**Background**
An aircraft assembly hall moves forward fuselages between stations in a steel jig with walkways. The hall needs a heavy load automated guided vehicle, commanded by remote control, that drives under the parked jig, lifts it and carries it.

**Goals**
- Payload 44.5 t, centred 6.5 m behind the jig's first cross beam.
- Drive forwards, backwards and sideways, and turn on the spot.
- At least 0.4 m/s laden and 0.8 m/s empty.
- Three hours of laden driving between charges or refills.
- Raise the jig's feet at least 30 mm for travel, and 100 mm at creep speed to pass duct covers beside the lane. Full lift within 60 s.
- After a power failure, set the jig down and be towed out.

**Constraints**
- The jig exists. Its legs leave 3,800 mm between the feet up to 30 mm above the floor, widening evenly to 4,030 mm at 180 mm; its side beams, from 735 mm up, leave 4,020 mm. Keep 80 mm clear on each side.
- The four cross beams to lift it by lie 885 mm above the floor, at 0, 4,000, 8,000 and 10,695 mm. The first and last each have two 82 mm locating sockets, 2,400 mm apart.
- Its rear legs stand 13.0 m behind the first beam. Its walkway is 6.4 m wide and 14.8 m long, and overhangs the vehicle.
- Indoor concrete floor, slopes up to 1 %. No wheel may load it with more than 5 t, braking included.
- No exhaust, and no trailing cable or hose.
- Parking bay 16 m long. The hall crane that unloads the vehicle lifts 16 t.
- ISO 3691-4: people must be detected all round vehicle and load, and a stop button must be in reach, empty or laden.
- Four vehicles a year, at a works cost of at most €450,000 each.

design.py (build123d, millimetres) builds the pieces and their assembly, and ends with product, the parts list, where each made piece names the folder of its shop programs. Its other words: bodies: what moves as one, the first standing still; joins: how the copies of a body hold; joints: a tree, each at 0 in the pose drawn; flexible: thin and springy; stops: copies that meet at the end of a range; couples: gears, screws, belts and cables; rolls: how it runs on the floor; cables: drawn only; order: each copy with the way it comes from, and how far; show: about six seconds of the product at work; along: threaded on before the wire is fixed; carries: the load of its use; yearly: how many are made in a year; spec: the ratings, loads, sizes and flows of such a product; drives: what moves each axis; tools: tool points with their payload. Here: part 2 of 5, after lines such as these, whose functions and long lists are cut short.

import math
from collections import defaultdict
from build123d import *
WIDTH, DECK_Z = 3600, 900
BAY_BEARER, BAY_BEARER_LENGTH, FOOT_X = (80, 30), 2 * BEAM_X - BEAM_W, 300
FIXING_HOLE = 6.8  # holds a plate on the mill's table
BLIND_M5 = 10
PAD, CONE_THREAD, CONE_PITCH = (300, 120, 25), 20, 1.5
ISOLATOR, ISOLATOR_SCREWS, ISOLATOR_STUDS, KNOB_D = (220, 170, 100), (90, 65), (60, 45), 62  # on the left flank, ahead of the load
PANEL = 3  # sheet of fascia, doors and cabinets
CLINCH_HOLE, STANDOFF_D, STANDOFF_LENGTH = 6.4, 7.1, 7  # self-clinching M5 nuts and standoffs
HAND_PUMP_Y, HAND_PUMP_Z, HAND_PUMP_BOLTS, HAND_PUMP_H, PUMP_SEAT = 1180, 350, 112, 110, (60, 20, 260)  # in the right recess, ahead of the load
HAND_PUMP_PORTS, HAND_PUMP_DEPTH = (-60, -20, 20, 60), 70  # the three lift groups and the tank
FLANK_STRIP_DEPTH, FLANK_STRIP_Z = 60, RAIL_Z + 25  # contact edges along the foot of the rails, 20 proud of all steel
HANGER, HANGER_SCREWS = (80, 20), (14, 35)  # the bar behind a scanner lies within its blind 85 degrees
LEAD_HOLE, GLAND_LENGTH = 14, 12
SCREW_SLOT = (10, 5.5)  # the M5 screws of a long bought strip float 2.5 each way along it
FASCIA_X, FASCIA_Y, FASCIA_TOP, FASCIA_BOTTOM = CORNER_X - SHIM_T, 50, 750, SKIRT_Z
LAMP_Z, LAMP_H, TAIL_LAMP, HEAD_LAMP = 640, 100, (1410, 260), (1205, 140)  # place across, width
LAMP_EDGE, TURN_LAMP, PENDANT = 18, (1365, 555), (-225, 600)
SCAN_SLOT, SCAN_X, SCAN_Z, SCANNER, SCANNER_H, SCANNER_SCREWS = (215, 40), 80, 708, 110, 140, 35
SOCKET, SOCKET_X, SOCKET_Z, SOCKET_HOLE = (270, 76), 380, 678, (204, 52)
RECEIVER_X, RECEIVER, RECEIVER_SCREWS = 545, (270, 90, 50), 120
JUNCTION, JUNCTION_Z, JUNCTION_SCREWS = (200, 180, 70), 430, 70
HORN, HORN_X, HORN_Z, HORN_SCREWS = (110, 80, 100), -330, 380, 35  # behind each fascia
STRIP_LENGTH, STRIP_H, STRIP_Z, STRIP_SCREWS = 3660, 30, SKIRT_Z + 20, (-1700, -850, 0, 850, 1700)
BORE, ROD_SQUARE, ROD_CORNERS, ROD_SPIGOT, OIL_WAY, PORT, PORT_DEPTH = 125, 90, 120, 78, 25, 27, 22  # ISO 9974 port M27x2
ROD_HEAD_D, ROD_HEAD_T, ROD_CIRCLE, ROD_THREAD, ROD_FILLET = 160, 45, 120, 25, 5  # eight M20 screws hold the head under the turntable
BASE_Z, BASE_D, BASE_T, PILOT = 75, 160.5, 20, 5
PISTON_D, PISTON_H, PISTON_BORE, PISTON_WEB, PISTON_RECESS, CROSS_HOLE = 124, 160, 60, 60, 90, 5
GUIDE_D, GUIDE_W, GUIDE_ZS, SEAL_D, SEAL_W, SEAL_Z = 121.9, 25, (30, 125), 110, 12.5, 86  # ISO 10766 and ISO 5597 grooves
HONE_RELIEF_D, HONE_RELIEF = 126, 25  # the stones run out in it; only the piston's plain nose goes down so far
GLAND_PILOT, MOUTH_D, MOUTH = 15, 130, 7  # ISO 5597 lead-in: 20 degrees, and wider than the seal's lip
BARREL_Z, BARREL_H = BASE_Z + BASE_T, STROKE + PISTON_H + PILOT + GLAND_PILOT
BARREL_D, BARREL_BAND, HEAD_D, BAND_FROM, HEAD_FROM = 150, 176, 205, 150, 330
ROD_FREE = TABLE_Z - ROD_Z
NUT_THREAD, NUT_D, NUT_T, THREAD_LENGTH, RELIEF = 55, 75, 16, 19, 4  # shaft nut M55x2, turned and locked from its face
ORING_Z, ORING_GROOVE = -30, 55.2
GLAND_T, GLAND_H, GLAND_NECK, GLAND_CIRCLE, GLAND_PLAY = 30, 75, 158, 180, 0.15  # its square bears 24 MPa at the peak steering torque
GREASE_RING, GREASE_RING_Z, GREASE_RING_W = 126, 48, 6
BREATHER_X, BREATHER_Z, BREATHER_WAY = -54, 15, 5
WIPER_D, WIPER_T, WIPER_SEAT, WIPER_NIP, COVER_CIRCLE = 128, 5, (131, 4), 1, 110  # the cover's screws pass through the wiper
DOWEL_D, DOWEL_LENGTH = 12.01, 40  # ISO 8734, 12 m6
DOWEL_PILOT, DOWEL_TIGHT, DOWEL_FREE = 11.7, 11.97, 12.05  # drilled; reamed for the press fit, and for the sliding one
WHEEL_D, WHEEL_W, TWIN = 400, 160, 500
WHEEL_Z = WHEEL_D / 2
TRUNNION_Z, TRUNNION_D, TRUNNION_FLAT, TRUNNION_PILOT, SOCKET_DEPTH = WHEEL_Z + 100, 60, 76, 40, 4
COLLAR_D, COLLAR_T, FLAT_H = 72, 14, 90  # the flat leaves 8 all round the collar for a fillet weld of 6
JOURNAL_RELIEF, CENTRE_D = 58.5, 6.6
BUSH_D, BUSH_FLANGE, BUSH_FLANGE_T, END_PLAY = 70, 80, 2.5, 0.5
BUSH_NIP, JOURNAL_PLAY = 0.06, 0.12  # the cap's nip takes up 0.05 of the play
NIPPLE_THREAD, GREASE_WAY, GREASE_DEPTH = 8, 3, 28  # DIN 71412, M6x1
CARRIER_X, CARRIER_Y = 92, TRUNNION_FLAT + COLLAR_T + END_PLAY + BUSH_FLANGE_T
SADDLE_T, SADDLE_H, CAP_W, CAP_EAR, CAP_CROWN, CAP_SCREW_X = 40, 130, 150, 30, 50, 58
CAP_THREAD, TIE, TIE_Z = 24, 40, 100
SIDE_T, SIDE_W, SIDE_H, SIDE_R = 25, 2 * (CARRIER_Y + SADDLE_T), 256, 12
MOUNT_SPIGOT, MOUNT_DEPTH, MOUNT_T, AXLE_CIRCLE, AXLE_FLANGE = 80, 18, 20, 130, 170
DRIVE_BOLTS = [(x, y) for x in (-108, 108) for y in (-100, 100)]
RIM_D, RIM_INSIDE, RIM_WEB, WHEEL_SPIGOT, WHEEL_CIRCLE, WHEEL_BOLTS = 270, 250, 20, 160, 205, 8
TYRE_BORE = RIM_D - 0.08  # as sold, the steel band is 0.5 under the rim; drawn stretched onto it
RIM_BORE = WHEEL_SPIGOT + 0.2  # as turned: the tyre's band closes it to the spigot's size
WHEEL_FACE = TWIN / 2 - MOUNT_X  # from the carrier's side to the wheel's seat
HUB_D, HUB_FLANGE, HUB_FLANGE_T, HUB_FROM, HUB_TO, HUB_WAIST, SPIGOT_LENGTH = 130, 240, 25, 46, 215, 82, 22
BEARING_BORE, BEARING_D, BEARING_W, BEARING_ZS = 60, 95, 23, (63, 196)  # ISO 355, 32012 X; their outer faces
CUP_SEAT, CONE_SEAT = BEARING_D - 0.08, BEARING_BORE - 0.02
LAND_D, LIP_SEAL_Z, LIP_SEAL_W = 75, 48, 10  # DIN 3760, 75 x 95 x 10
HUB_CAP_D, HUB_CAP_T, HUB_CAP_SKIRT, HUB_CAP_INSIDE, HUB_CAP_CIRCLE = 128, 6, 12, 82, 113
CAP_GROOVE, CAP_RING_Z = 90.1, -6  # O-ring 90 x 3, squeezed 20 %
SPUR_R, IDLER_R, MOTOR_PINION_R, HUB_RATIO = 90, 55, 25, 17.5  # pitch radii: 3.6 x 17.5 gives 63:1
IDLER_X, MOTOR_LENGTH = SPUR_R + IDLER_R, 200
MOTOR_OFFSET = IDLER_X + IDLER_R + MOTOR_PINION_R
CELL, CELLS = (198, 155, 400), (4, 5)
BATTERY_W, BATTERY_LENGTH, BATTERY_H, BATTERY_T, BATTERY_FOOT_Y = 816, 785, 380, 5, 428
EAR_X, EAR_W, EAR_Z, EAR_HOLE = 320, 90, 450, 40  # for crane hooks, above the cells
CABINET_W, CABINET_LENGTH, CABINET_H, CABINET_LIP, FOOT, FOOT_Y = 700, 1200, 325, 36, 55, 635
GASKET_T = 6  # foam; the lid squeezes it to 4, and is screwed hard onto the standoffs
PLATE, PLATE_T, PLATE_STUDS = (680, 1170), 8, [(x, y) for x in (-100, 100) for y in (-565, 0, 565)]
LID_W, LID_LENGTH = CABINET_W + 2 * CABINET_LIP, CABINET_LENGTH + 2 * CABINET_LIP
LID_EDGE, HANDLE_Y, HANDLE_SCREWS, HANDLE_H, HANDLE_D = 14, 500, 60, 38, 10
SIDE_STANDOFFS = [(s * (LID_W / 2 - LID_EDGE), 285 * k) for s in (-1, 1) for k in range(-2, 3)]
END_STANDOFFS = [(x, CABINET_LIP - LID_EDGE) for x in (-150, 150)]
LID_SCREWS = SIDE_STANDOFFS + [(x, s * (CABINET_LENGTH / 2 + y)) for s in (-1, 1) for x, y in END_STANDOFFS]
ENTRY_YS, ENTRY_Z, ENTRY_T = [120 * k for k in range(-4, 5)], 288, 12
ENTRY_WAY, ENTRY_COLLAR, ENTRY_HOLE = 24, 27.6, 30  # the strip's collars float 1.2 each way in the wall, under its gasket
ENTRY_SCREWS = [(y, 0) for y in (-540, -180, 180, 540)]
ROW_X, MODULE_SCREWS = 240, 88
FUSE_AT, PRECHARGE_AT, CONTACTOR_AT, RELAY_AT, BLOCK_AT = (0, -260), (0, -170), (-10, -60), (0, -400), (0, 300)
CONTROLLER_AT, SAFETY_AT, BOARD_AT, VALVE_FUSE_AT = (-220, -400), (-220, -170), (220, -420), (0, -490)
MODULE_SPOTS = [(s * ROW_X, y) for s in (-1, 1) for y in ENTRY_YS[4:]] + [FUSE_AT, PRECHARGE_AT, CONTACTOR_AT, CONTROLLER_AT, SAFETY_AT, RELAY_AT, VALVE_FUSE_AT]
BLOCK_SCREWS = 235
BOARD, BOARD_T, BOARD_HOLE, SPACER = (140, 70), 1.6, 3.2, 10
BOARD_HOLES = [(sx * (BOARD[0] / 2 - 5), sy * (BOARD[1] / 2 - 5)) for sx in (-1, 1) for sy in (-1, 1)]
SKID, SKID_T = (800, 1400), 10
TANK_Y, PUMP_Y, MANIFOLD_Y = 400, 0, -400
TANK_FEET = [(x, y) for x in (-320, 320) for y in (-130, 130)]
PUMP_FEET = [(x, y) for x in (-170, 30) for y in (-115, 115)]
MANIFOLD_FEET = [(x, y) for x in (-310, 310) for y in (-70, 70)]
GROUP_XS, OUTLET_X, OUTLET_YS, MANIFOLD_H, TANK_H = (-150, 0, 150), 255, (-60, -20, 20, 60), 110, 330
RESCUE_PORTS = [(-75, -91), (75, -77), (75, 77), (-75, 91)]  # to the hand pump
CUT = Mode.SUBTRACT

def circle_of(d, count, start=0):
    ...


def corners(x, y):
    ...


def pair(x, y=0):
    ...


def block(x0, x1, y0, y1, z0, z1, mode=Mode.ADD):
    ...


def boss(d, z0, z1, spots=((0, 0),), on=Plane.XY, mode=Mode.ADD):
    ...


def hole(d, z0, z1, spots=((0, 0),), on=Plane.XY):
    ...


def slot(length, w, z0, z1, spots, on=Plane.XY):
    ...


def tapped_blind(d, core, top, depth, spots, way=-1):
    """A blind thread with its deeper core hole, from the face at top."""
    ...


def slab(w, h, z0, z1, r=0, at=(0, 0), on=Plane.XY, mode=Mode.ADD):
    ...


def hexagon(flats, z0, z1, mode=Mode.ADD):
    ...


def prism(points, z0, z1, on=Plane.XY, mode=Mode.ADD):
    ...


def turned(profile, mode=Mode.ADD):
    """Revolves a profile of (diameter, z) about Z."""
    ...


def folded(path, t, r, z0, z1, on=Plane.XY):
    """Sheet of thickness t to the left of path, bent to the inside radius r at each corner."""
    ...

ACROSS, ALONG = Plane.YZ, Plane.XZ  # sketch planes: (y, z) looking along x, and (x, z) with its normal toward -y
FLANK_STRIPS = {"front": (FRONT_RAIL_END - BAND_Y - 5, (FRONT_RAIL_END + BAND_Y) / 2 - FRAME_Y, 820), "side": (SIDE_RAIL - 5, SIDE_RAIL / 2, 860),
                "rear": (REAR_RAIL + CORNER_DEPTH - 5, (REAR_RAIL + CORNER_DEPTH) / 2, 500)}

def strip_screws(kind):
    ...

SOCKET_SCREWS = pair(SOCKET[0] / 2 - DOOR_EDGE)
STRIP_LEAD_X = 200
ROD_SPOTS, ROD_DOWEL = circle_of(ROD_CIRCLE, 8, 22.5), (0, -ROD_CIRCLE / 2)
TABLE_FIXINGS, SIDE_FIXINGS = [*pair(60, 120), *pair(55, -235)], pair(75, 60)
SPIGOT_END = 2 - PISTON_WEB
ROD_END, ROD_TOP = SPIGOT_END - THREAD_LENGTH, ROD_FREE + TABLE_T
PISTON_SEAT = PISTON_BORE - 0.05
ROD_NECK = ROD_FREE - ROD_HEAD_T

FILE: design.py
FLATS_END = ROD_NECK - ROD_FILLET - 1
ROD_FOOT = [(NUT_THREAD - 3, ROD_END), (NUT_THREAD, ROD_END + 1.5), (NUT_THREAD, SPIGOT_END), (PISTON_SEAT - 2, SPIGOT_END), (PISTON_SEAT, SPIGOT_END + 2), (PISTON_SEAT, 0),
            (ROD_SQUARE - 4, 0), (ROD_CORNERS, 12)]
ROD_HEAD = [(ROD_SPIGOT - 2, ROD_TOP), (ROD_SPIGOT - 0.1, ROD_TOP - 1), (ROD_SPIGOT - 0.1, ROD_FREE), (ROD_HEAD_D - 2, ROD_FREE), (ROD_HEAD_D, ROD_FREE - 1), (ROD_HEAD_D, ROD_NECK)]
ROD_GROOVES = [(NUT_THREAD - 3, SPIGOT_END - RELIEF), (ORING_GROOVE, ORING_Z - RELIEF / 2)]
DOWEL_DEPTH = DOWEL_LENGTH / 2 + 0.5


def make_piston_rod():
    """z = 0 is the shoulder that the piston bears on. A tyre that skids at full lift bends it to 300 MPa, about half its yield, or towards a corner to 400, about three quarters."""
    with BuildPart() as rod:
        turned([(OIL_WAY, ROD_END), *ROD_FOOT, (ROD_CORNERS, ROD_NECK), *ROD_HEAD[::-1], (OIL_WAY, ROD_TOP)])
        fillet([e for e in rod.edges().filter_by(GeomType.CIRCLE) if abs(2 * e.radius - ROD_CORNERS) < 0.01 and e.arc_center.Z > FLATS_END], ROD_FILLET)
        for d, z in ROD_GROOVES:
            turned([(d, z), (ROD_CORNERS, z), (ROD_CORNERS, z + RELIEF), (d, z + RELIEF)], CUT)
        for k in range(4):  # the flats run out in a radius
            slab(ROD_SQUARE, FLATS_END - ROD_END, -ROD_CORNERS, ROD_CORNERS, ROD_FILLET, (ROD_SQUARE, (FLATS_END + ROD_END) / 2), ALONG.rotated((0, 0, 90 * k)), CUT)
        hole(PORT, ROD_TOP - PORT_DEPTH, ROD_TOP)
        tapped_blind(20, 17.5, ROD_FREE, ROD_THREAD, ROD_SPOTS)
        hole(DOWEL_TIGHT, ROD_FREE - DOWEL_DEPTH - 3, ROD_FREE, [ROD_DOWEL])
    return rod.part


PISTON_GROOVES = [(GUIDE_D, z, z + GUIDE_W) for z in GUIDE_ZS] + [(SEAL_D, SEAL_Z, SEAL_Z + SEAL_W)]
PISTON_INSIDE = [(PISTON_RECESS + 2, 0), (PISTON_RECESS, 1), (PISTON_RECESS, PISTON_H - PISTON_WEB), (PISTON_BORE, PISTON_H - PISTON_WEB), (PISTON_BORE, PISTON_H - 3), (PISTON_BORE + 2, PISTON_H)]


def make_piston():
    with BuildPart() as piston:
        turned([*PISTON_INSIDE, (PISTON_D - 2, PISTON_H), (PISTON_D, PISTON_H - 1), (PISTON_D, 1), (PISTON_D - 2, 0)])
        for d, z0, z1 in PISTON_GROOVES:
            turned([(d, z0), (BORE, z0), (BORE, z1), (d, z1)], CUT)
        hole(CROSS_HOLE, 0, BORE / 2, [(0, CROSS_HOLE)], ACROSS)  # lets the oil reach the whole face while it rests on the base
    return piston.part


def make_guide_band():
    with BuildPart() as band:
        turned([(GUIDE_D, 0), (BORE - 0.06, 0), (BORE - 0.06, GUIDE_W), (GUIDE_D, GUIDE_W)])
    return band.part


def make_piston_seal():
    with BuildPart() as seal:
        turned([(SEAL_D, 0), (SEAL_D + 4, 0), (SEAL_D + 7.5, 4), (BORE - 4, 0), (BORE - 1, 0), (BORE + 2.4, 1), (BORE + 2.4, 3), (BORE - 0.4, 6), (BORE - 0.4, SEAL_W), (SEAL_D, SEAL_W)])
    return seal.part


def make_o_ring(bore, cord):
    with BuildPart() as ring:
        Torus((bore + cord) / 2, cord / 2)
    return ring.part


def make_locknut():
    with BuildPart() as nut:
        turned([(NUT_THREAD, 0), (NUT_D - 8, 0), (NUT_D, 2.5), (NUT_D, NUT_T), (NUT_THREAD, NUT_T)])
        hole(5, NUT_T - 8, NUT_T, circle_of((NUT_THREAD + NUT_D) / 2, 4))  # for a face spanner
        hole(3, NUT_T - 3, NUT_T, circle_of((NUT_THREAD + NUT_D) / 2, 4, 45))  # sockets of the locking screws
    return nut.part


def make_burst_valve():
    with BuildPart() as valve:
        boss(PORT, -16, 0)
        hexagon(36, 0, 18)
        boss(24, 18, 34)  # swivel for the hose
        hole(12, -16, 34)
    return valve.part


GLAND_SPOTS, DOWEL_SPOTS = circle_of(GLAND_CIRCLE, 8, 22.5), circle_of(GLAND_CIRCLE, 4, 45)
BARREL_OUTSIDE = [(HEAD_D - 2, BARREL_H), (HEAD_D, BARREL_H - 1), (HEAD_D, HEAD_FROM + 5), (BARREL_BAND, HEAD_FROM), (BARREL_BAND, BAND_FROM + 10), (BARREL_D, BAND_FROM), (BARREL_D, 4), (BARREL_D - 8, 0)]
TRUNNION_UP = TRUNNION_Z - BARREL_Z


def make_barrel():
    with BuildPart() as barrel:
        turned([*BARREL_OUTSIDE, (BORE, 0), (BORE, BARREL_H - MOUTH), (MOUTH_D, BARREL_H)])
        hole(HONE_RELIEF_D, PILOT, PILOT + HONE_RELIEF)
        for s in (-1, 1):
            block(-HEAD_D, HEAD_D, s * TRUNNION_FLAT, s * HEAD_D, TRUNNION_UP - FLAT_H / 2, TRUNNION_UP + FLAT_H / 2, CUT)
            hole(TRUNNION_PILOT, s * (TRUNNION_FLAT - SOCKET_DEPTH), s * TRUNNION_FLAT, [(0, TRUNNION_UP)], ALONG)
        tapped_blind(12, 10.2, BARREL_H, CAP_THREAD, GLAND_SPOTS)
        hole(DOWEL_TIGHT, BARREL_H - DOWEL_DEPTH, BARREL_H, DOWEL_SPOTS)
        hole(DOWEL_PILOT, BARREL_H - DOWEL_DEPTH - 3, BARREL_H, DOWEL_SPOTS)
    return barrel.part


BASE_SHAPE = [(BORE - 2, BASE_T + PILOT), (BORE - 0.1, BASE_T + PILOT - 1), (BORE - 0.1, BASE_T), (BASE_D, BASE_T), (BASE_D, 0)]


def make_barrel_base():
    """Its rim is the rocking stop."""
    with BuildPart() as base:
        turned([(0, BASE_T + PILOT), *BASE_SHAPE, (0, 0)])
    return base.part


JOURNAL_END = CARRIER_Y + SADDLE_T - TRUNNION_FLAT
TRUNNION_SHAPE = [(TRUNNION_D - 3, JOURNAL_END), (TRUNNION_D - JOURNAL_PLAY, JOURNAL_END - 1.5), (TRUNNION_D - JOURNAL_PLAY, COLLAR_T), (COLLAR_D, COLLAR_T), (COLLAR_D, 0)]
TRUNNION_FOOT = [(TRUNNION_PILOT - 2, 0.5 - SOCKET_DEPTH), (TRUNNION_PILOT - 0.1, 1.5 - SOCKET_DEPTH), (TRUNNION_PILOT - 0.1, 0)]
GREASE_Z = JOURNAL_END - SADDLE_T / 2


def make_trunnion():
    """Both journals of a barrel are ground in one holding once it is welded, between the centres in their ends."""
    with BuildPart() as pin:
        turned([(0, JOURNAL_END), *TRUNNION_SHAPE, *TRUNNION_FOOT[::-1], (0, 0.5 - SOCKET_DEPTH)])
        turned([(JOURNAL_RELIEF, COLLAR_T), (COLLAR_D, COLLAR_T), (COLLAR_D, COLLAR_T + RELIEF), (JOURNAL_RELIEF, COLLAR_T + RELIEF)], CUT)
        hole(6, JOURNAL_END - NIPPLE_THREAD, JOURNAL_END)
        turned([(0, JOURNAL_END - GREASE_DEPTH - 1.5), (5, JOURNAL_END - GREASE_DEPTH), (5, JOURNAL_END), (0, JOURNAL_END)], CUT)
        turned([(0, JOURNAL_END - CENTRE_D / 2), (CENTRE_D, JOURNAL_END), (0, JOURNAL_END)], CUT)
        hole(GREASE_WAY, 0, TRUNNION_D / 2, [(0, GREASE_Z)], ALONG)  # opens on the unloaded side
    return pin.part


def make_grease_nipple():
    with BuildPart() as nipple:
        boss(6, -5.5, 0)
        hexagon(7, 0, 3)
        turned([(0, 3), (6.5, 3), (4.8, 6), (6.5, 8), (4.5, 10.5), (0, 10.5)])
    return nipple.part


def make_dowel():
    with BuildPart() as dowel:
        turned([(0, 0), (DOWEL_D - 1.5, 0), (DOWEL_D, 2), (DOWEL_D, DOWEL_LENGTH - 1), (DOWEL_D - 1, DOWEL_LENGTH), (0, DOWEL_LENGTH)])
    return dowel.part


def rod_outline(play):
    """The rod's square with its corners taken off."""
    a = (ROD_SQUARE + play) / 2
    b = (ROD_CORNERS + play) / math.sqrt(2) - a
    return [(a, b), (b, a), (-b, a), (-a, b), (-a, -b), (-b, -a), (b, -a), (a, -b)]


GLAND_TOP = [(GLAND_NECK - 2, GLAND_H), (GLAND_NECK, GLAND_H - 1), (GLAND_NECK, GLAND_T), (HEAD_D - 2, GLAND_T), (HEAD_D, GLAND_T - 1)]
GLAND_FOOT = [(BORE - 1.1, -GLAND_PILOT), (BORE - 0.1, 1 - GLAND_PILOT), (BORE - 0.1, 0), (HEAD_D, 0)]
WIPER_Z, COVER_SPOTS = GLAND_H - WIPER_SEAT[1], circle_of(COVER_CIRCLE, 4)


def make_torque_flange():
    """Shuts the barrel. The square rod slides in it and steers the barrel through four dowels; a ring of grease feeds all flats."""
    with BuildPart() as flange:
        turned([(0, -GLAND_PILOT), *GLAND_FOOT, *GLAND_TOP[::-1], (0, GLAND_H)])
        hole(WIPER_SEAT[0], WIPER_Z, GLAND_H)
        prism(rod_outline(GLAND_PLAY), -GLAND_PILOT, GLAND_H, mode=CUT)
        hole(GREASE_RING, GREASE_RING_Z - GREASE_RING_W / 2, GREASE_RING_Z + GREASE_RING_W / 2)
        hole(13.5, 0, GLAND_T, GLAND_SPOTS)
        hole(DOWEL_FREE, 0, GLAND_T, DOWEL_SPOTS)
        tapped_blind(5, 4.2, WIPER_Z, BLIND_M5 + 2, COVER_SPOTS)
        hole(5, ROD_SQUARE / 2, GLAND_NECK / 2, [(0, GREASE_RING_Z)], ACROSS)
        hole(6, GLAND_NECK / 2 - NIPPLE_THREAD, GLAND_NECK / 2, [(0, GREASE_RING_Z)], ACROSS)
        hole(6.8, -HEAD_D / 2, BREATHER_X + 3, [(0, BREATHER_Z)], ACROSS)  # the air above the piston passes the breather
        hole(8, -HEAD_D / 2, 12 - HEAD_D / 2, [(0, BREATHER_Z)], ACROSS)
        hole(BREATHER_WAY, -GLAND_PILOT, BREATHER_Z, [(BREATHER_X, 0)])
    return flange.part


def make_rod_wiper():
    with BuildPart() as wiper:
        boss(WIPER_D, 0, WIPER_T)
        with BuildSketch() as lip:
            Rectangle(ROD_SQUARE - WIPER_NIP, ROD_SQUARE - WIPER_NIP)
            Circle((ROD_CORNERS - WIPER_NIP) / 2, mode=Mode.INTERSECT)
        extrude(lip.sketch, WIPER_T, mode=CUT)
        hole(5.5, 0, WIPER_T, COVER_SPOTS)
    return wiper.part


def make_wiper_cover():
    with BuildPart() as cover:
        boss(GLAND_NECK, 0, PANEL)
        prism(rod_outline(3), 0, PANEL, mode=CUT)
        hole(5.5, 0, PANEL, COVER_SPOTS)
    return cover.part


def make_breather():
    with BuildPart() as breather:
        boss(8, -7, 0)
        hexagon(12, 0, 4)
        turned([(0, 4), (10, 4), (8, 13), (0, 13)])
    return breather.part


# ================================================================ carrier and wheels
BUSH_LENGTH = BUSH_FLANGE_T + SADDLE_T
BUSH_SHAPE = [(BUSH_D - 1, BUSH_LENGTH), (BUSH_D + BUSH_NIP, BUSH_LENGTH - 0.5), (BUSH_D + BUSH_NIP, BUSH_FLANGE_T), (BUSH_FLANGE, BUSH_FLANGE_T), (BUSH_FLANGE, 0)]


def make_trunnion_bush():
    with BuildPart() as bush:
        turned([*BUSH_SHAPE, (TRUNNION_D + 2, 0), (TRUNNION_D, 1), (TRUNNION_D, BUSH_LENGTH)])
    return bush.part


def make_carrier_saddle():
    with BuildPart() as saddle:
        block(-CARRIER_X, CARRIER_X, -SADDLE_H, 0, 0, SADDLE_T)
        hole(BUSH_D, 0, SADDLE_T)
        hole(12, 0, CAP_THREAD, pair(CAP_SCREW_X, SADDLE_T / 2), ALONG)
        hole(10.2, 0, CAP_THREAD + 6, pair(CAP_SCREW_X, SADDLE_T / 2), ALONG)
    return saddle.part


def make_carrier_tie():
    """Ties the sides together where the barrel's base stops the rocking."""
    with BuildPart() as tie:
        slab(TIE, TIE, 0, 2 * CARRIER_X)
    return tie.part


def make_trunnion_cap():
    with BuildPart() as cap:
        boss(2 * CAP_CROWN, 0, SADDLE_T)
        block(-CAP_W / 2, CAP_W / 2, 0, CAP_EAR, 0, SADDLE_T)
        block(-CAP_W, CAP_W, -CAP_W, 0, 0, SADDLE_T, CUT)
        fillet([e for e in cap.edges().filter_by(Axis.Z) if abs(e.center().Y - CAP_EAR) < 0.1 and abs(e.center().X) < CAP_CROWN], 12)
        hole(BUSH_D, 0, SADDLE_T)
        hole(13.5, -CAP_EAR, 0, pair(CAP_SCREW_X, SADDLE_T / 2), ALONG)
    return cap.part


AXLE_SPOTS, WHEEL_SPOTS = circle_of(AXLE_CIRCLE, 6), circle_of(WHEEL_CIRCLE, WHEEL_BOLTS)


def make_carrier_side():
    """Takes either a wheel drive or a stub axle."""
    with BuildPart() as side:
        slab(SIDE_W, SIDE_H, 0, SIDE_T, SIDE_R)
        turned([(0, 0), (MOUNT_SPIGOT, 0), (MOUNT_SPIGOT, SIDE_T - 1), (MOUNT_SPIGOT + 2, SIDE_T), (0, SIDE_T)], CUT)
        hole(16, 0, SIDE_T, DRIVE_BOLTS + AXLE_SPOTS)
        hole(FIXING_HOLE, 0, SIDE_T, SIDE_FIXINGS)
    return side.part


AXLE_FOOT = [(MOUNT_SPIGOT - 2, -MOUNT_DEPTH), (MOUNT_SPIGOT - 0.05, 1 - MOUNT_DEPTH), (MOUNT_SPIGOT - 0.05, 0)]
AXLE_SEAT_END = BEARING_ZS[1] - 2
AXLE_END = AXLE_SEAT_END + THREAD_LENGTH
AXLE_SHAPE = [(NUT_THREAD - 3, AXLE_END), (NUT_THREAD, AXLE_END - 1.5), (NUT_THREAD, AXLE_SEAT_END), (BEARING_BORE - 2, AXLE_SEAT_END), (CONE_SEAT, AXLE_SEAT_END - 1), (CONE_SEAT, BEARING_ZS[0]),
              (LAND_D - 2, BEARING_ZS[0]), (LAND_D, BEARING_ZS[0] - 2), (LAND_D, MOUNT_T + 10), (LAND_D + 20, MOUNT_T), (AXLE_FLANGE - 2, MOUNT_T), (AXLE_FLANGE, MOUNT_T - 1), (AXLE_FLANGE, 0)]


def make_stub_axle():
    """z = 0 is the carrier's side, as for the hubs and the wheel drive."""
    with BuildPart() as axle:
        turned([(0, AXLE_END), *AXLE_SHAPE, *AXLE_FOOT[::-1], (0, -MOUNT_DEPTH)])
        turned([(NUT_THREAD - 3, AXLE_SEAT_END), (BEARING_D, AXLE_SEAT_END), (BEARING_D, AXLE_SEAT_END + RELIEF), (NUT_THREAD - 3, AXLE_SEAT_END + RELIEF)], CUT)
        hole(17.5, 0, MOUNT_T, AXLE_SPOTS)
    return axle.part


HUB_BACK = WHEEL_FACE - HUB_FLANGE_T
HUB_NOSE = [(HUB_D - 2, HUB_TO), (HUB_D, HUB_TO - 1), (HUB_D, WHEEL_FACE + SPIGOT_LENGTH), (WHEEL_SPIGOT - 2, WHEEL_FACE + SPIGOT_LENGTH), (WHEEL_SPIGOT - 0.1, WHEEL_FACE + SPIGOT_LENGTH - 1),
            (WHEEL_SPIGOT - 0.1, WHEEL_FACE), (HUB_FLANGE - 2, WHEEL_FACE), (HUB_FLANGE, WHEEL_FACE - 1), (HUB_FLANGE, HUB_BACK)]
HUB_TAIL = [(HUB_D - 2, HUB_FROM), (HUB_D, HUB_FROM + 1), (HUB_D, HUB_BACK - 8), (HUB_D + 16, HUB_BACK)]
HUB_INNER_SEAT = [(BEARING_D + 2, HUB_FROM), (CUP_SEAT, HUB_FROM + 1), (CUP_SEAT, BEARING_ZS[0] + BEARING_W), (HUB_WAIST, BEARING_ZS[0] + BEARING_W)]
HUB_CAP_SPOTS = circle_of(HUB_CAP_CIRCLE, 4, 45)
HUB_OUTER_SEAT = [(BEARING_D + 2, HUB_TO), (CUP_SEAT, HUB_TO - 3), (CUP_SEAT, BEARING_ZS[1] - BEARING_W), (HUB_WAIST, BEARING_ZS[1] - BEARING_W)]


def make_idle_hub():
    with BuildPart() as hub:
        turned([*HUB_NOSE, *HUB_TAIL[::-1], *HUB_INNER_SEAT, *HUB_OUTER_SEAT[::-1]])
        hole(16, HUB_BACK, WHEEL_FACE, WHEEL_SPOTS)
        tapped_blind(5, 4.2, HUB_TO, BLIND_M5, HUB_CAP_SPOTS)
    return hub.part


def make_bearing_cone():
    with BuildPart() as cone:
        turned([(BEARING_BORE, 0), (74, 0), (74, 2), (88, 3), (78.4, 21), (72, 21), (72, BEARING_W), (BEARING_BORE, BEARING_W)])
    return cone.part


def make_bearing_cup():
    with BuildPart() as cup:
        turned([(BEARING_D, 5.5), (BEARING_D, BEARING_W), (77.4, BEARING_W), (86.7, 5.5)])
    return cup.part


def make_lip_seal():
    with BuildPart() as seal:
        turned([(BEARING_D + 0.25, 0), (BEARING_D + 0.25, LIP_SEAL_W), (90, LIP_SEAL_W), (90, 2.5), (81, 2.5), (80, 8), (LAND_D, 7), (78, 0)])
    return seal.part


HUB_CAP_SHAPE = [(BEARING_D - 2, -HUB_CAP_SKIRT), (CUP_SEAT - 0.12, 2 - HUB_CAP_SKIRT), (CUP_SEAT - 0.12, 0), (HUB_CAP_D, 0), (HUB_CAP_D, HUB_CAP_T - 1), (HUB_CAP_D - 2, HUB_CAP_T)]
CAP_RING = (CAP_RING_Z - RELIEF / 2, CAP_RING_Z + RELIEF / 2)


def make_hub_cap():
    with BuildPart() as cap:
        turned([(0, 1), (HUB_CAP_INSIDE, 1), (HUB_CAP_INSIDE, -HUB_CAP_SKIRT), *HUB_CAP_SHAPE, (0, HUB_CAP_T)])
        turned([(CAP_GROOVE, CAP_RING[0]), (HUB_CAP_D, CAP_RING[0]), (HUB_CAP_D, CAP_RING[1]), (CAP_GROOVE, CAP_RING[1])], CUT)
        hole(5.5, 0, HUB_CAP_T, HUB_CAP_SPOTS)
    return cap.part


def make_wheel_rim():
    """z = 0 is the face that bears on the hub."""
    z = WHEEL_W / 2
    with BuildPart() as rim:
        turned([(RIM_D - 3, -z), (RIM_D, 4 - z), (RIM_D, z - 4), (RIM_D - 3, z), (RIM_INSIDE, z), (RIM_INSIDE, RIM_WEB), (RIM_BORE, RIM_WEB),
                (RIM_BORE, 1), (RIM_BORE + 2, 0), (RIM_INSIDE, 0), (RIM_INSIDE, -z)])
        hole(17.5, 0, RIM_WEB, WHEEL_SPOTS)
    return rim.part


def make_tyre():
    z = WHEEL_W / 2
    with BuildPart() as tyre:
        turned([(TYRE_BORE, -z), (RIM_D + 20, -z), (WHEEL_D, 8 - z), (WHEEL_D, z - 8), (RIM_D + 20, z), (TYRE_BORE, z)])
        fillet([e for e in tyre.edges().filter_by(GeomType.CIRCLE) if e.radius > WHEEL_Z - 1], 10)
    return tyre.part


SPINDLE = [(110, 45), (110, 90), (150, 90), (150, 140), (110, 140), (110, 180)]
MOTOR_AT, IDLER_AT, SPUR_FACES = [(MOTOR_OFFSET, 0)], [(IDLER_X, 0)], (12, 34)


def make_wheel_drive_case():
    with BuildPart() as case:
        slab(SIDE_W, SIDE_H, 0, MOUNT_T, SIDE_R)
        boss(210, 0, 45)
        slab(MOTOR_OFFSET + 80, 160, 0, 45, 50, (MOTOR_OFFSET / 2 + 40, 0))
        turned([(0, -MOUNT_DEPTH), *AXLE_FOOT, (0, 0)])
        turned([(0, 45), *SPINDLE, (0, 180)])
        hole(17.5, 0, MOUNT_T, DRIVE_BOLTS)
        for r, spot in ((SPUR_R, [(0, 0)]), (IDLER_R, IDLER_AT), (MOTOR_PINION_R, MOTOR_AT)):
            hole(2 * r + 6, SPUR_FACES[0] - 0.1, SPUR_FACES[1] + 0.1, spot)
        hole(24.1, 0, 40, MOTOR_AT)
        hole(24.1, 4, 41, IDLER_AT)
        hole(30.1, 0, 180)
    return case.part


def make_wheel_drive_idler():
    with BuildPart() as idler:
        boss(2 * IDLER_R - 0.2, *SPUR_FACES, IDLER_AT)
        boss(24, 5, 40, IDLER_AT)
    return idler.part


def make_wheel_drive_sun():
    """The spur wheel on the shaft that turns the hub's planets."""
    with BuildPart() as sun:
        boss(2 * SPUR_R - 0.2, *SPUR_FACES)
        boss(30, 1, 180.5)
    return sun.part


def make_wheel_drive_hub():
    with BuildPart() as hub:
        turned([(110.1, HUB_FROM + 1), (196, HUB_FROM + 1), (196, HUB_BACK - 30), (180, HUB_BACK - 20), (180, HUB_BACK), *HUB_NOSE[:2:-1], (WHEEL_SPIGOT - 6, WHEEL_FACE + SPIGOT_LENGTH),
                (WHEEL_SPIGOT - 6, HUB_TO - 6), (WHEEL_SPIGOT - 18, HUB_TO), (0, HUB_TO), (0, 181), (110.1, 181), (110.1, 140.05), (151, 140.05), (151, 89.95), (110.1, 89.95)])
        hole(16, HUB_BACK, WHEEL_FACE, WHEEL_SPOTS)
        boss(70, HUB_TO, HUB_TO + 3)  # turned over, this cap pushes the sun out of mesh, and the wheel runs free of the brake
        boss(24, HUB_TO + 3, HUB_TO + 10)
        boss(10, HUB_TO + 3, HUB_TO + 7, pair(25))
    return hub.part


TRACTION_PLUG = (MOTOR_OFFSET, 112, -150)


def make_traction_motor():
    with BuildPart() as motor:
        slab(150, 150, -16, 0, 14, MOTOR_AT[0])
        slab(138, 138, -MOTOR_LENGTH, -16, 34, MOTOR_AT[0])
        block(MOTOR_OFFSET - 28, MOTOR_OFFSET + 28, 60, 84, -180, -120)
        boss(28, -TRACTION_PLUG[1], -84, [TRACTION_PLUG[::2]], ALONG)
        hole(81, -175, -25, MOTOR_AT)
        hole(24.1, -MOTOR_LENGTH, 0, MOTOR_AT)
    return motor.part


def make_traction_brake():
    with BuildPart() as brake:
        boss(128, -MOTOR_LENGTH - 45, -MOTOR_LENGTH, MOTOR_AT)
        hole(101, -MOTOR_LENGTH - 14.1, -MOTOR_LENGTH - 3.9, MOTOR_AT)
        hole(24.1, -MOTOR_LENGTH - 45, -MOTOR_LENGTH, MOTOR_AT)
    return brake.part


def make_traction_encoder():
    with BuildPart() as encoder:
        boss(64, -MOTOR_LENGTH - 73, -MOTOR_LENGTH - 45, MOTOR_AT)
        hole(24.1, -MOTOR_LENGTH - 64, -MOTOR_LENGTH - 45, MOTOR_AT)
    return encoder.part


def make_traction_rotor():
    with BuildPart() as rotor:
        boss(24, -MOTOR_LENGTH - 62, 39, MOTOR_AT)
        boss(2 * MOTOR_PINION_R - 0.2, *SPUR_FACES, MOTOR_AT)
        boss(80, -170, -30, MOTOR_AT)
        boss(100, -MOTOR_LENGTH - 14, -MOTOR_LENGTH - 4, MOTOR_AT)
    return rotor.part


# ================================================================ battery and cabinets
def make_battery_tray():
    x = BATTERY_W / 2
    with BuildPart() as tray:
        folded([(-x, BATTERY_H), (-x, 0), (x, 0), (x, BATTERY_H)], BATTERY_T, BATTERY_T, -BATTERY_LENGTH / 2, BATTERY_LENGTH / 2, ALONG)
    return tray.part


def make_battery_tray_end():
    with BuildPart() as end:
        folded([(0, BATTERY_H), (0, 0), (FOOT, 0)], BATTERY_T, BATTERY_T, -BATTERY_W / 2, BATTERY_W / 2, ACROSS)
        hole(11, 0, BATTERY_T, pair(FOOT_X, BATTERY_FOOT_Y - BATTERY_LENGTH / 2))
        for x in (-EAR_X, EAR_X):
            block(x - EAR_W / 2, x + EAR_W / 2, 0, BATTERY_T, BATTERY_H, EAR_Z)
        boss(EAR_W, -BATTERY_T, 0, pair(EAR_X, EAR_Z), ALONG)
        hole(EAR_HOLE, -BATTERY_T, 0, pair(EAR_X, EAR_Z), ALONG)
    return end.part


CELL_SPOTS = [(CELL[0] * (i - (CELLS[0] - 1) / 2), CELL[1] * (k - (CELLS[1] - 1) / 2)) for i in range(CELLS[0]) for k in range(CELLS[1])]
POLE_X, POLE_Y, POLE_H = 240, 310, CELL[2] + 22
POLES = [(i * POLE_X, k * POLE_Y) for i in (-1, 1) for k in (-1, 0, 1)]  # three plus taps on the left, three minus on the right


def make_battery():
    with BuildPart() as battery:
        slab(CELL[0] * CELLS[0], CELL[1] * CELLS[1], 0, CELL[2] - 12)
        with Locations(*[(x, y, CELL[2] - 6) for x, y in CELL_SPOTS]):
            Box(CELL[0] - 6, CELL[1] - 6, 12)
        boss(24, CELL[2], CELL[2] + 8, CELL_SPOTS)  # valves
        for x in sorted({x for x, _ in CELL_SPOTS}):  # insulated cell connectors
            block(x + 45, x + 70, -POLE_Y, POLE_Y, CELL[2], CELL[2] + 10)
        boss(30, CELL[2], POLE_H, POLES)
        hole(10, POLE_H - 20, POLE_H, POLES)
    return battery.part


FUSE_D, FUSE_H, HOOD_H = 40, 75, 68


def make_pole_terminal(h):
    """Screws onto a battery's pole, with or without a fuse; the cable leaves at its side, under the insulating hood."""
    with BuildPart() as hood:
        boss(10, -15, 0)
        turned([(0, 0), (30, 0), (FUSE_D, 5), (FUSE_D, h - 4), (FUSE_D - 8, h), (0, h)])
    return hood.part

FLOOR_HOLES = [(BLOCK_AT[0], BLOCK_AT[1] + s * BLOCK_SCREWS) for s in (-1, 1)] + [(x + s * MODULE_SCREWS, y) for x, y in MODULE_SPOTS for s in (-1, 1)]
SPACER_HOLES = [(BOARD_AT[0] + x, BOARD_AT[1] + y) for x, y in BOARD_HOLES]


def make_cabinet():
    x, top = CABINET_W / 2, CABINET_H - PANEL
    with BuildPart() as cabinet:
        folded([(-x - CABINET_LIP, top), (-x, top), (-x, 0), (x, 0), (x, top), (x + CABINET_LIP, top)], PANEL, PANEL, -CABINET_LENGTH / 2, CABINET_LENGTH / 2, ALONG)
        hole(ENTRY_HOLE, -x, x, [(y, ENTRY_Z) for y in ENTRY_YS], ACROSS)
        slot(*SCREW_SLOT, -x, x, [(y, ENTRY_Z) for y, _ in ENTRY_SCREWS], ACROSS)
        hole(6, 0, PANEL, PLATE_STUDS)
        hole(STANDOFF_D, top, CABINET_H, SIDE_STANDOFFS)
    return cabinet.part


def make_mounting_plate():
    """Carries the modules, and spreads their heat over the cabinet's floor."""
    with BuildPart() as plate:
        slab(*PLATE, 0, PLATE_T, 10)
        hole(7, 0, PLATE_T, PLATE_STUDS)
        hole(5, 0, PLATE_T, FLOOR_HOLES)
        hole(3, 0, PLATE_T, SPACER_HOLES)
    return plate.part


def make_cabinet_end():
    """The seam between its lip and the cabinet's is filled and ground flush for the gasket."""
    with BuildPart() as end:
        folded([(CABINET_LIP, CABINET_H), (0, CABINET_H), (0, 0), (FOOT, 0)], PANEL, PANEL, -LID_W / 2, LID_W / 2, ACROSS)
        hole(STANDOFF_D, CABINET_H - PANEL, CABINET_H, END_STANDOFFS)
        hole(11, 0, PANEL, pair(FOOT_X, FOOT_Y - CABINET_LENGTH / 2))
        for x in (-FOOT_X, FOOT_X):  # lets a socket reach the foot's bolts
            slab(44, 40, CABINET_H - PANEL, CABINET_H, 6, (x, CABINET_LIP + 4), mode=CUT)
    return end.part


def make_cabinet_gasket():
    with BuildPart() as gasket:
        slab(LID_W, LID_LENGTH, 0, GASKET_T, 10)
        slab(CABINET_W + 6, CABINET_LENGTH + 12, 0, GASKET_T, 10, mode=CUT)
        hole(9, 0, GASKET_T, LID_SCREWS)
    return gasket.part


def make_cabinet_lid():
    with BuildPart() as lid:
        slab(LID_W, LID_LENGTH, 0, PANEL, 10)
        hole(5.5, 0, PANEL, LID_SCREWS)
        hole(5.5, 0, PANEL, corners(HANDLE_SCREWS, HANDLE_Y))
    return lid.part


def make_lid_handle():
    with BuildPart() as handle:
        boss(HANDLE_D + 2, 0, HANDLE_H - HANDLE_D, pair(HANDLE_SCREWS))
        slab(2 * HANDLE_SCREWS + 16, HANDLE_D + 6, HANDLE_H - HANDLE_D, HANDLE_H, 7)
        hole(5, 0, 12, pair(HANDLE_SCREWS))
    return handle.part


def make_entry_strip():
    with BuildPart() as strip:
        slab(2 * ENTRY_SCREWS[-1][0] + 30, 40, 0, ENTRY_T, 8)
        boss(ENTRY_COLLAR, -PANEL - 2, 0, [(y, 0) for y in ENTRY_YS])
        hole(ENTRY_WAY, -PANEL - 2, ENTRY_T, [(y, 0) for y in ENTRY_YS])  # the sealing membranes are not drawn
        hole(5, 0, ENTRY_T - 1.5, ENTRY_SCREWS)
    return strip.part


MODULE_FOOT = 5


def module(w, h, sockets):
    """A housing on a foot plate with two screw holes; its sockets (x, y, d) stand 15 above it."""
    slab(2 * MODULE_SCREWS + 20, w, 0, MODULE_FOOT, 5)
    slab(2 * MODULE_SCREWS - 24, w, MODULE_FOOT, h, 6)
    hole(5.5, 0, MODULE_FOOT, pair(MODULE_SCREWS))
    for x, y, d in sockets:
        boss(d, h, h + 15, [(x, y)])


DRIVE_SOCKETS = [(50, 0, 28), (-50, 0, 22), (0, -25, 12), (0, 25, 12)]  # motor, supply, bus in, bus out
DRIVE_H, STUDS = 110, [(-45, 0, 24), (45, 0, 24)]


def drive_module(w):
    module(w, DRIVE_H, DRIVE_SOCKETS)
    for z in range(15, 50, 10):  # fins
        for s in (-1, 1):
            block(-70, 70, s * (w / 2 - 8), s * w, z, z + 5, CUT)


def make_traction_drive():
    with BuildPart() as drive:
        drive_module(104)
    return drive.part


def make_steering_drive():
    with BuildPart() as drive:
        drive_module(80)
    return drive.part


def make_pump_drive():
    with BuildPart() as drive:
        drive_module(112)
    return drive.part


def make_converter():
    with BuildPart() as converter:
        module(100, DRIVE_H, DRIVE_SOCKETS)  # out, plus in, minus in, second out
    return converter.part


def make_inclinometer():
    with BuildPart() as sensor:
        module(70, 40, DRIVE_SOCKETS[2:])
    return sensor.part


SWITCHGEAR_H, COIL = 70, (0, -22, 12)


def make_isolator():
    """z = 0 is the back of its panel."""
    with BuildPart() as switch:
        slab(*ISOLATOR[:2], -ISOLATOR[2], 0, 10)
        boss(32, -ISOLATOR[2] - 15, -ISOLATOR[2], corners(*ISOLATOR_STUDS))
        boss(KNOB_D, 0, 14)
        slab(16, KNOB_D - 6, 14, 38, 5)
        hole(5, -12, 0, corners(*ISOLATOR_SCREWS))
    return switch.part


def make_control_fuse():
    with BuildPart() as fuse:
        module(50, SWITCHGEAR_H, STUDS)
    return fuse.part


def make_main_contactor():
    with BuildPart() as contactor:
        module(100, SWITCHGEAR_H, [*STUDS, COIL])
    return contactor.part


def make_precharge_unit():
    with BuildPart() as unit:
        module(64, SWITCHGEAR_H, [*STUDS, COIL])
    return unit.part


def make_valve_relay():
    with BuildPart() as relay:
        module(80, SWITCHGEAR_H, [*STUDS, COIL])
    return relay.part


CONTROLLER_H = 50
CONTROLLER_SOCKETS = dict(zip(("link", "manifold", "bus", "board", "valve supply", "commands"), [(x, y, 22) for x in (-45, 45) for y in (-80, 0, 80)]))
SAFETY_SOCKETS = dict(zip(("link", "bus in", "supply", "bus out", "stops", "valve relay", "precharge", "contactor"), [(x, y, 22) for x in (-45, 45) for y in (-66, -22, 22, 66)]))


def make_controller():
    with BuildPart() as controller:
        module(240, CONTROLLER_H, CONTROLLER_SOCKETS.values())
    return controller.part


def make_safety_controller():
    with BuildPart() as controller:
        module(180, CONTROLLER_H, SAFETY_SOCKETS.values())
    return controller.part


BLOCK_H, BLOCK_TAP_X, BLOCK_TAPS, BLOCK_STUDS = 60, 30, (-150, -110, -50, 70, 190), [(-22, -205), (22, -205)]


def make_distribution_block():
    with BuildPart() as bars:
        slab(96, 2 * BLOCK_SCREWS + 16, 0, MODULE_FOOT, 5)
        slab(96, 2 * BLOCK_SCREWS - 18, MODULE_FOOT, BLOCK_H, 5)
        hole(5.5, 0, MODULE_FOOT, [(0, -BLOCK_SCREWS), (0, BLOCK_SCREWS)])
        boss(24, BLOCK_H, BLOCK_H + 15, [(x, y) for x in (-BLOCK_TAP_X, BLOCK_TAP_X) for y in BLOCK_TAPS])
        boss(24, BLOCK_H, BLOCK_H + 15, BLOCK_STUDS)
    return bars.part


def make_interface_board():
    with BuildPart() as board:
        slab(*BOARD, 0, BOARD_T)
        hole(BOARD_HOLE, 0, BOARD_T, BOARD_HOLES)
    return board.part


def make_board_spacer():
    with BuildPart() as spacer:
        hexagon(5.5, 0, SPACER)
        boss(3, -5, 0)
        hole(3, SPACER - 7, SPACER)
    return spacer.part


# ================================================================ hydraulic unit
SKID_TAPPED = [(x, y + at) for feet, at in ((TANK_FEET, TANK_Y), (PUMP_FEET, PUMP_Y), (MANIFOLD_FEET, MANIFOLD_Y)) for x, y in feet]
SKID_BOLTS = corners(FOOT_X, FOOT_Y) + pair(FOOT_X)
UNIT_FOOT, PUMP_AXIS, FILTER_X, VALVE_BOX_X = 10, 110, -200, -240


def make_hydraulic_skid():
    with BuildPart() as skid:
        slab(*SKID, 0, SKID_T, 20)
        hole(11, 0, SKID_T, SKID_BOLTS)
        hole(10, 0, SKID_T, SKID_TAPPED)
    return skid.part


def make_oil_tank():
    with BuildPart() as tank:
        slab(680, 330, 0, UNIT_FOOT, 10)
        slab(590, 330, UNIT_FOOT, TANK_H, 20)
        slab(584, 324, UNIT_FOOT, TANK_H - 20, 17, mode=CUT)
        boss(70, TANK_H, TANK_H + 40, [(200, 60)])  # filler and breather
        boss(44, 165, 190, [(200, PUMP_AXIS)], ALONG)  # suction port
        hole(11, 0, UNIT_FOOT, TANK_FEET)
        hole(PORT, TANK_H - 20, TANK_H, [(FILTER_X, 0)])
    return tank.part


def make_return_filter():
    with BuildPart() as housing:
        turned([(0, -16), (PORT, -16), (PORT, 0), (90, 0), (90, 100), (70, 112), (0, 112)])
        boss(26, 0, 52, [(0, 30)], ALONG)
    return housing.part


def make_pump_unit():
    with BuildPart() as unit:
        slab(250, 270, 0, UNIT_FOOT, 10, (-70, 0))
        block(-180, 40, -60, 60, UNIT_FOOT, 50)
        boss(180, -250, 90, [(0, PUMP_AXIS)], ACROSS)
        boss(130, 90, 150, [(0, PUMP_AXIS)], ACROSS)
        slab(100, 110, 150, 260, 20, (0, PUMP_AXIS), ACROSS)
        boss(36, -70, 70, [(200, PUMP_AXIS)], ALONG)
        slab(110, 100, PUMP_AXIS, 230, 8, (-60, 0))  # terminal box
        hole(11, 0, UNIT_FOOT, PUMP_FEET)
    return unit.part


def make_manifold():
    with BuildPart() as manifold:
        slab(660, 200, 0, UNIT_FOOT, 5)
        slab(570, 200, UNIT_FOOT, MANIFOLD_H, 3)
        boss(24, MANIFOLD_H, MANIFOLD_H + 25, [(x, y) for x in (-OUTLET_X, OUTLET_X) for y in OUTLET_YS])
        boss(16, MANIFOLD_H, MANIFOLD_H + 25, RESCUE_PORTS)
        boss(48, -180, -100, [(x * 0.7, 55) for x in GROUP_XS], ALONG)  # valve coils
        boss(26, -120, -100, pair(200, 55), ALONG)  # return and pressure ports
        block(VALVE_BOX_X - 35, VALVE_BOX_X + 35, -150, -100, 20, MANIFOLD_H)  # terminal box
        hole(11, 0, UNIT_FOOT, MANIFOLD_FEET)
        hole(PORT, MANIFOLD_H - 20, MANIFOLD_H, [(x, 0) for x in GROUP_XS])
        hole(14, 84, 100, [(x, 55) for x in GROUP_XS], ALONG)
    return manifold.part


def make_hand_pump():
    """Lowers or raises each lift group without power. z = 0 is its foot; its lever lies stowed along the wall."""
    y, z, lever = HAND_PUMP_H / 2, HAND_PUMP_DEPTH, [(-45, HAND_PUMP_DEPTH + 10)]
    with BuildPart() as pump:
        slab(PUMP_SEAT[2], PUMP_SEAT[0], 0, UNIT_FOOT, 5)
        slab(170, HAND_PUMP_H, 0, z, 4)
        boss(16, -y - 20, -y, [(x, z / 2) for x in HAND_PUMP_PORTS], ALONG)
        boss(30, z, z + 22, [(x, 22) for x in HAND_PUMP_PORTS[:3]])  # a cock for each group
        boss(36, -70, 70, lever, ACROSS)
        boss(22, -580, -70, lever, ACROSS)
        boss(32, -620, -500, lever, ACROSS)
        hole(11, 0, UNIT_FOOT, pair(HAND_PUMP_BOLTS))
    return pump.part


def make_accumulator():
    with BuildPart() as vessel:
        boss(140, 22, 190)
        fillet(vessel.edges().filter_by(GeomType.CIRCLE), 55)
        hexagon(41, 0, 26)
        boss(PORT, -16, 0)
        boss(24, 185, 208)
    return vessel.part


def make_pressure_transducer():
    with BuildPart() as sensor:
        boss(14, -12, 0)
        hexagon(22, 0, 10)
        boss(20, 10, 55)
    return sensor.part


# ================================================================ lamps, controls and sensors; z = 0 is the panel's face
CONTROL_THREAD, CONTROL_BACK = 22, 45


def lamp(w):
    slab(w, LAMP_H, 0, 24, 12)
    screws = pair(w / 2 - LAMP_EDGE)
    hole(5.5, 0, 24, screws)
    hole(12, 5, 24, screws)
    boss(LEAD_HOLE - 0.4, -GLAND_LENGTH, 0)


def make_tail_lamp():
    with BuildPart() as body:
        lamp(TAIL_LAMP[1])
        for x in (-48, 48):  # lenses
            slab(90, LAMP_H - 16, 24, 30, 10, (x, 0))
    return body.part


def make_head_lamp():
    with BuildPart() as body:
        lamp(HEAD_LAMP[1])
        slab(84, LAMP_H - 16, 24, 30, 20)
    return body.part


def make_marker_lamp():
    with BuildPart() as body:
        turned([(0, -20), (CONTROL_THREAD, -20), (CONTROL_THREAD, 0), (160, 0), (160, 6), (130, 14), (0, 14)])
    return body.part


def make_red_reflector():
    with BuildPart() as reflector:
        slab(95, 175, 0, 6, 8)
    return reflector.part


def make_flank_reflector():
    with BuildPart() as reflector:
        slab(170, 150, 0, 6, 8)
    return reflector.part


def make_amber_reflector():
    with BuildPart() as reflector:
        slab(85, 120, 0, 6, 8)
    return reflector.part


def make_white_reflector():
    with BuildPart() as reflector:
        slab(260, 90, 0, 6, 8)
    return reflector.part


def control(*head):
    turned([(0, -CONTROL_BACK), (19, -CONTROL_BACK), (19, -14), (CONTROL_THREAD, -14), (CONTROL_THREAD, 0), (30, 0), *head])


def make_stop_button():
    with BuildPart() as button:
        control((30, 12), (22, 14), (22, 24), (60, 24), (60, 32), (40, 40), (0, 42))
    return button.part


def make_key_switch():
    with BuildPart() as switch:
        control((30, 14), (0, 14))
        block(-1.5, 1.5, -11, 11, 14, 40)
    return switch.part


def make_signal_lamp():
    with BuildPart() as body:
        control((44, 0), (44, 10), (30, 20), (0, 22))
    return body.part


def make_start_button():
    with BuildPart() as button:
        control((30, 10), (23, 10), (23, 14), (0, 14))
    return button.part


def make_pendant_socket():
    with BuildPart() as socket:
        control((30, 4), (0, 4))
        slab(110, 64, 4, 22, 8)  # its sprung flap
    return socket.part


def make_jig_socket():
    with BuildPart() as socket:
        control((30, 6), (26, 6), (26, 30), (0, 30))
    return socket.part


def make_panel_nut():
    with BuildPart() as nut:
        hexagon(28, 0, 6)
        hole(CONTROL_THREAD, 0, 6)
    return nut.part


def make_charging_socket():
    with BuildPart() as socket:
        slab(*SOCKET, 0, 5, 6)
        slab(SOCKET_HOLE[0] - 2, SOCKET_HOLE[1] - 2, -55, 12, 5)
        slab(SOCKET_HOLE[0] - 14, SOCKET_HOLE[1] - 14, -25, 12, 4, mode=CUT)
        boss(22, -25, 5, pair(40))  # shrouds: the contacts lie 20 deep in them
        hole(9, -15, 5, pair(40))
        boss(8, -25, 0, pair(10))  # pilot contacts
        hole(5.5, 0, 5, SOCKET_SCREWS)
    return socket.part


def make_radio_receiver():
    with BuildPart() as receiver:
        slab(*RECEIVER[:2], 0, 5, 8)
        slab(RECEIVER[0] - 56, RECEIVER[1], 5, RECEIVER[2], 10)
        hole(36, RECEIVER[2] - 12, RECEIVER[2], [(-25, 5)])  # window of its status display
        hole(5.5, 0, 5, pair(RECEIVER_SCREWS))
    return receiver.part


def make_junction_box():
    with BuildPart() as box:
        slab(*JUNCTION[:2], 0, JUNCTION[2], 8)
        hole(5, 0, 12, [(0, -JUNCTION_SCREWS), (0, JUNCTION_SCREWS)])
    return box.part


def make_horn():
    """Its trumpet points at the floor, and sounds out under the skirt."""
    mouth = Plane((0, -HORN[1] / 2, HORN[2] / 2), z_dir=AHEAD)
    with BuildPart() as horn:
        slab(*HORN[:2], 0, HORN[2], 10)
        with Locations(mouth.offset(25).location):
            Cone(25, 45, 50)
            Cone(20, 42, 50, mode=CUT)
        hole(5, 0, 12, pair(HORN_SCREWS))
    return horn.part


def scanner_body():
    """Its base is z = 0; the beam leaves by the cone."""
    slab(SCANNER, SCANNER, 0, 78, 20)
    turned([(0, 78), (84, 78), (104, SCANNER_H - 12), (104, SCANNER_H), (0, SCANNER_H)])


def make_end_scanner():
    with BuildPart() as scanner:
        scanner_body()
        hole(5, 0, 14, pair(SCANNER_SCREWS))
    return scanner.part


def make_flank_scanner():
    """Hangs head down by its back."""
    with BuildPart() as scanner:
        scanner_body()
        hole(5, SCANNER / 2 - 12, SCANNER / 2, pair(*HANGER_SCREWS), ALONG)
    return scanner.part


def contact_strip(length, depth, screws):
    slab(depth, STRIP_H, -length / 2, length / 2, 6, (depth / 2, 0), Plane((0, 0, 0), (0, 0, 1), (1, 0, 0)))
    hole(5, 0, 12, [(x, 0) for x in screws])


def make_bumper_strip():
    with BuildPart() as strip:
        contact_strip(STRIP_LENGTH, FASCIA_Y, STRIP_SCREWS)
        hole(12, 0, 12, [(STRIP_LEAD_X, 0)])
    return strip.part


def make_flank_strip(kind):
    with BuildPart() as strip:
        contact_strip(FLANK_STRIPS[kind][0], FLANK_STRIP_DEPTH, strip_screws(kind))
        boss(LEAD_HOLE - 0.4, -GLAND_LENGTH, 1)
    return strip.part


def make_cable_gland():
    with BuildPart() as gland:
        hexagon(15, 0, 3.5)
        turned([(0, -8), (12, -8), (12, 5.5), (16.7, 5.5), (16.7, 16), (12, 22), (0, 22)])
        hole(7, -8, 22)
    return gland.part


# ================================================================ screws; z = 0 bears on the work
def shank(d, length):
    return [(d, 0), (d, 0.6 - length), (d - 1.2, -length), (0, -length)]


def make_hex_bolt(d, length):
    flats, head = {10: (16, 6.4), 16: (24, 10)}[d]
    with BuildPart() as bolt:
        hexagon(flats, 0, head)
        turned([(0, 0), *shank(d, length)])
    return bolt.part


def make_cap_screw(d, length):
    with BuildPart() as screw:
        turned([(0, d), (1.35 * d, d), (1.5 * d, 0.9 * d), (1.5 * d, 0), *shank(d, length)])
        hexagon({12: 10, 16: 14, 20: 17}[d], 0.45 * d, d, CUT)
    return screw.part


def make_button_screw(d, length):
    head, high, key = {3: (5.7, 1.65, 2), 5: (9.5, 2.75, 3), 8: (14, 4.4, 5)}[d]
    with BuildPart() as screw:
        turned([(0, high), (0.45 * head, high), (0.9 * head, 0.4 * high), (head, 0.15 * high), (head, 0), *shank(d, length)])
        hexagon(key, 0.4 * high, high, CUT)
    return screw.part


def make_countersunk_screw(d, length):
    with BuildPart() as screw:
        turned([(0, 0), (2.24 * d, 0), (d, -0.62 * d), *shank(d, length)[1:]])
        hexagon(2 * d / 3, -0.44 * d, 0, CUT)
    return screw.part


def make_clinch_nut():
    with BuildPart() as nut:
        turned([(5, -0.9), (CLINCH_HOLE, -0.9), (CLINCH_HOLE, 0), (8.7, 0), (8.7, 2), (5, 2)])
    return nut.part


def make_lid_standoff():
    with BuildPart() as standoff:
        boss(STANDOFF_D, 0, STANDOFF_LENGTH)
        hole(5, 0, STANDOFF_LENGTH)
    return standoff.part


def make_plate_stud():
    with BuildPart() as stud:
        turned([(0, 0), (6, 0), (6, 19.4), (4.8, 20), (0, 20)])
    return stud.part


def make_plate_nut():
    with BuildPart() as nut:
        hexagon(10, 0, 5.2)
        turned([(0, 5.2), (9.4, 5.2), (8, 7), (0, 7)])
        hole(6, 0, 7)
    return nut.part


# ================================================================ the load: a jig that holds an airliner's forward fuselage
JIG_Z, JIG_BEAM, JIG_LEG_X, JIG_LEG_YS = DECK_Z + PAD[2], 200, 2150, (3000, 7000, 16000)
JIG_FOOT_Z = 40  # 60 at the travelling height, of which the rear feet lose about 20 by sag and by the tyres
WALK_X, WALK_FRONT, WALK_REAR, WALK_Z, UPPER_Z = 3150, 2750, 17500, JIG_Z + JIG_BEAM, 3660
JIG_TAIL = WALK_REAR - 200
UPPER_EDGE = [(1750, 300), (2200, 3000), (3050, 5650), (WALK_X, 6500)]
HULL = [(1600, 0), (1980, 300), (2480, 800), (3000, 1400), (3520, 2200), (3980, 3100), (4360, 4100), (4660, 5200), (4880, 6600), (5000, 8400), (5000, 17100)]  # diameter, distance from the nose
NOSE, CRADLE_YS = Pos(0, 1900, 3900) * Rot(-88.2, 0, 0), (7000, 16000)


def tube(a, b, d):
    a, b = Vector(a), Vector(b)
    return Solid.make_cylinder(d / 2, (b - a).length, Plane(a, z_dir=b - a))


def plank(a, b, w, z0, z1):
    (x0, y0), (x1, y1) = a, b
    length = math.dist(a, b) + w
    return Pos(x0, y0, z0) * Rot(0, 0, math.degrees(math.atan2(y1 - y0, x1 - x0))) * Pos(-w / 2, -w / 2) * Solid.make_box(length, w, z1 - z0)


def hull(inset=0, rows=HULL):
    with BuildPart() as body:
        turned([(0, rows[0][1]), *[(d - 2 * inset, z) for d, z in rows], (0, rows[-1][1])])
    return NOSE * body.part
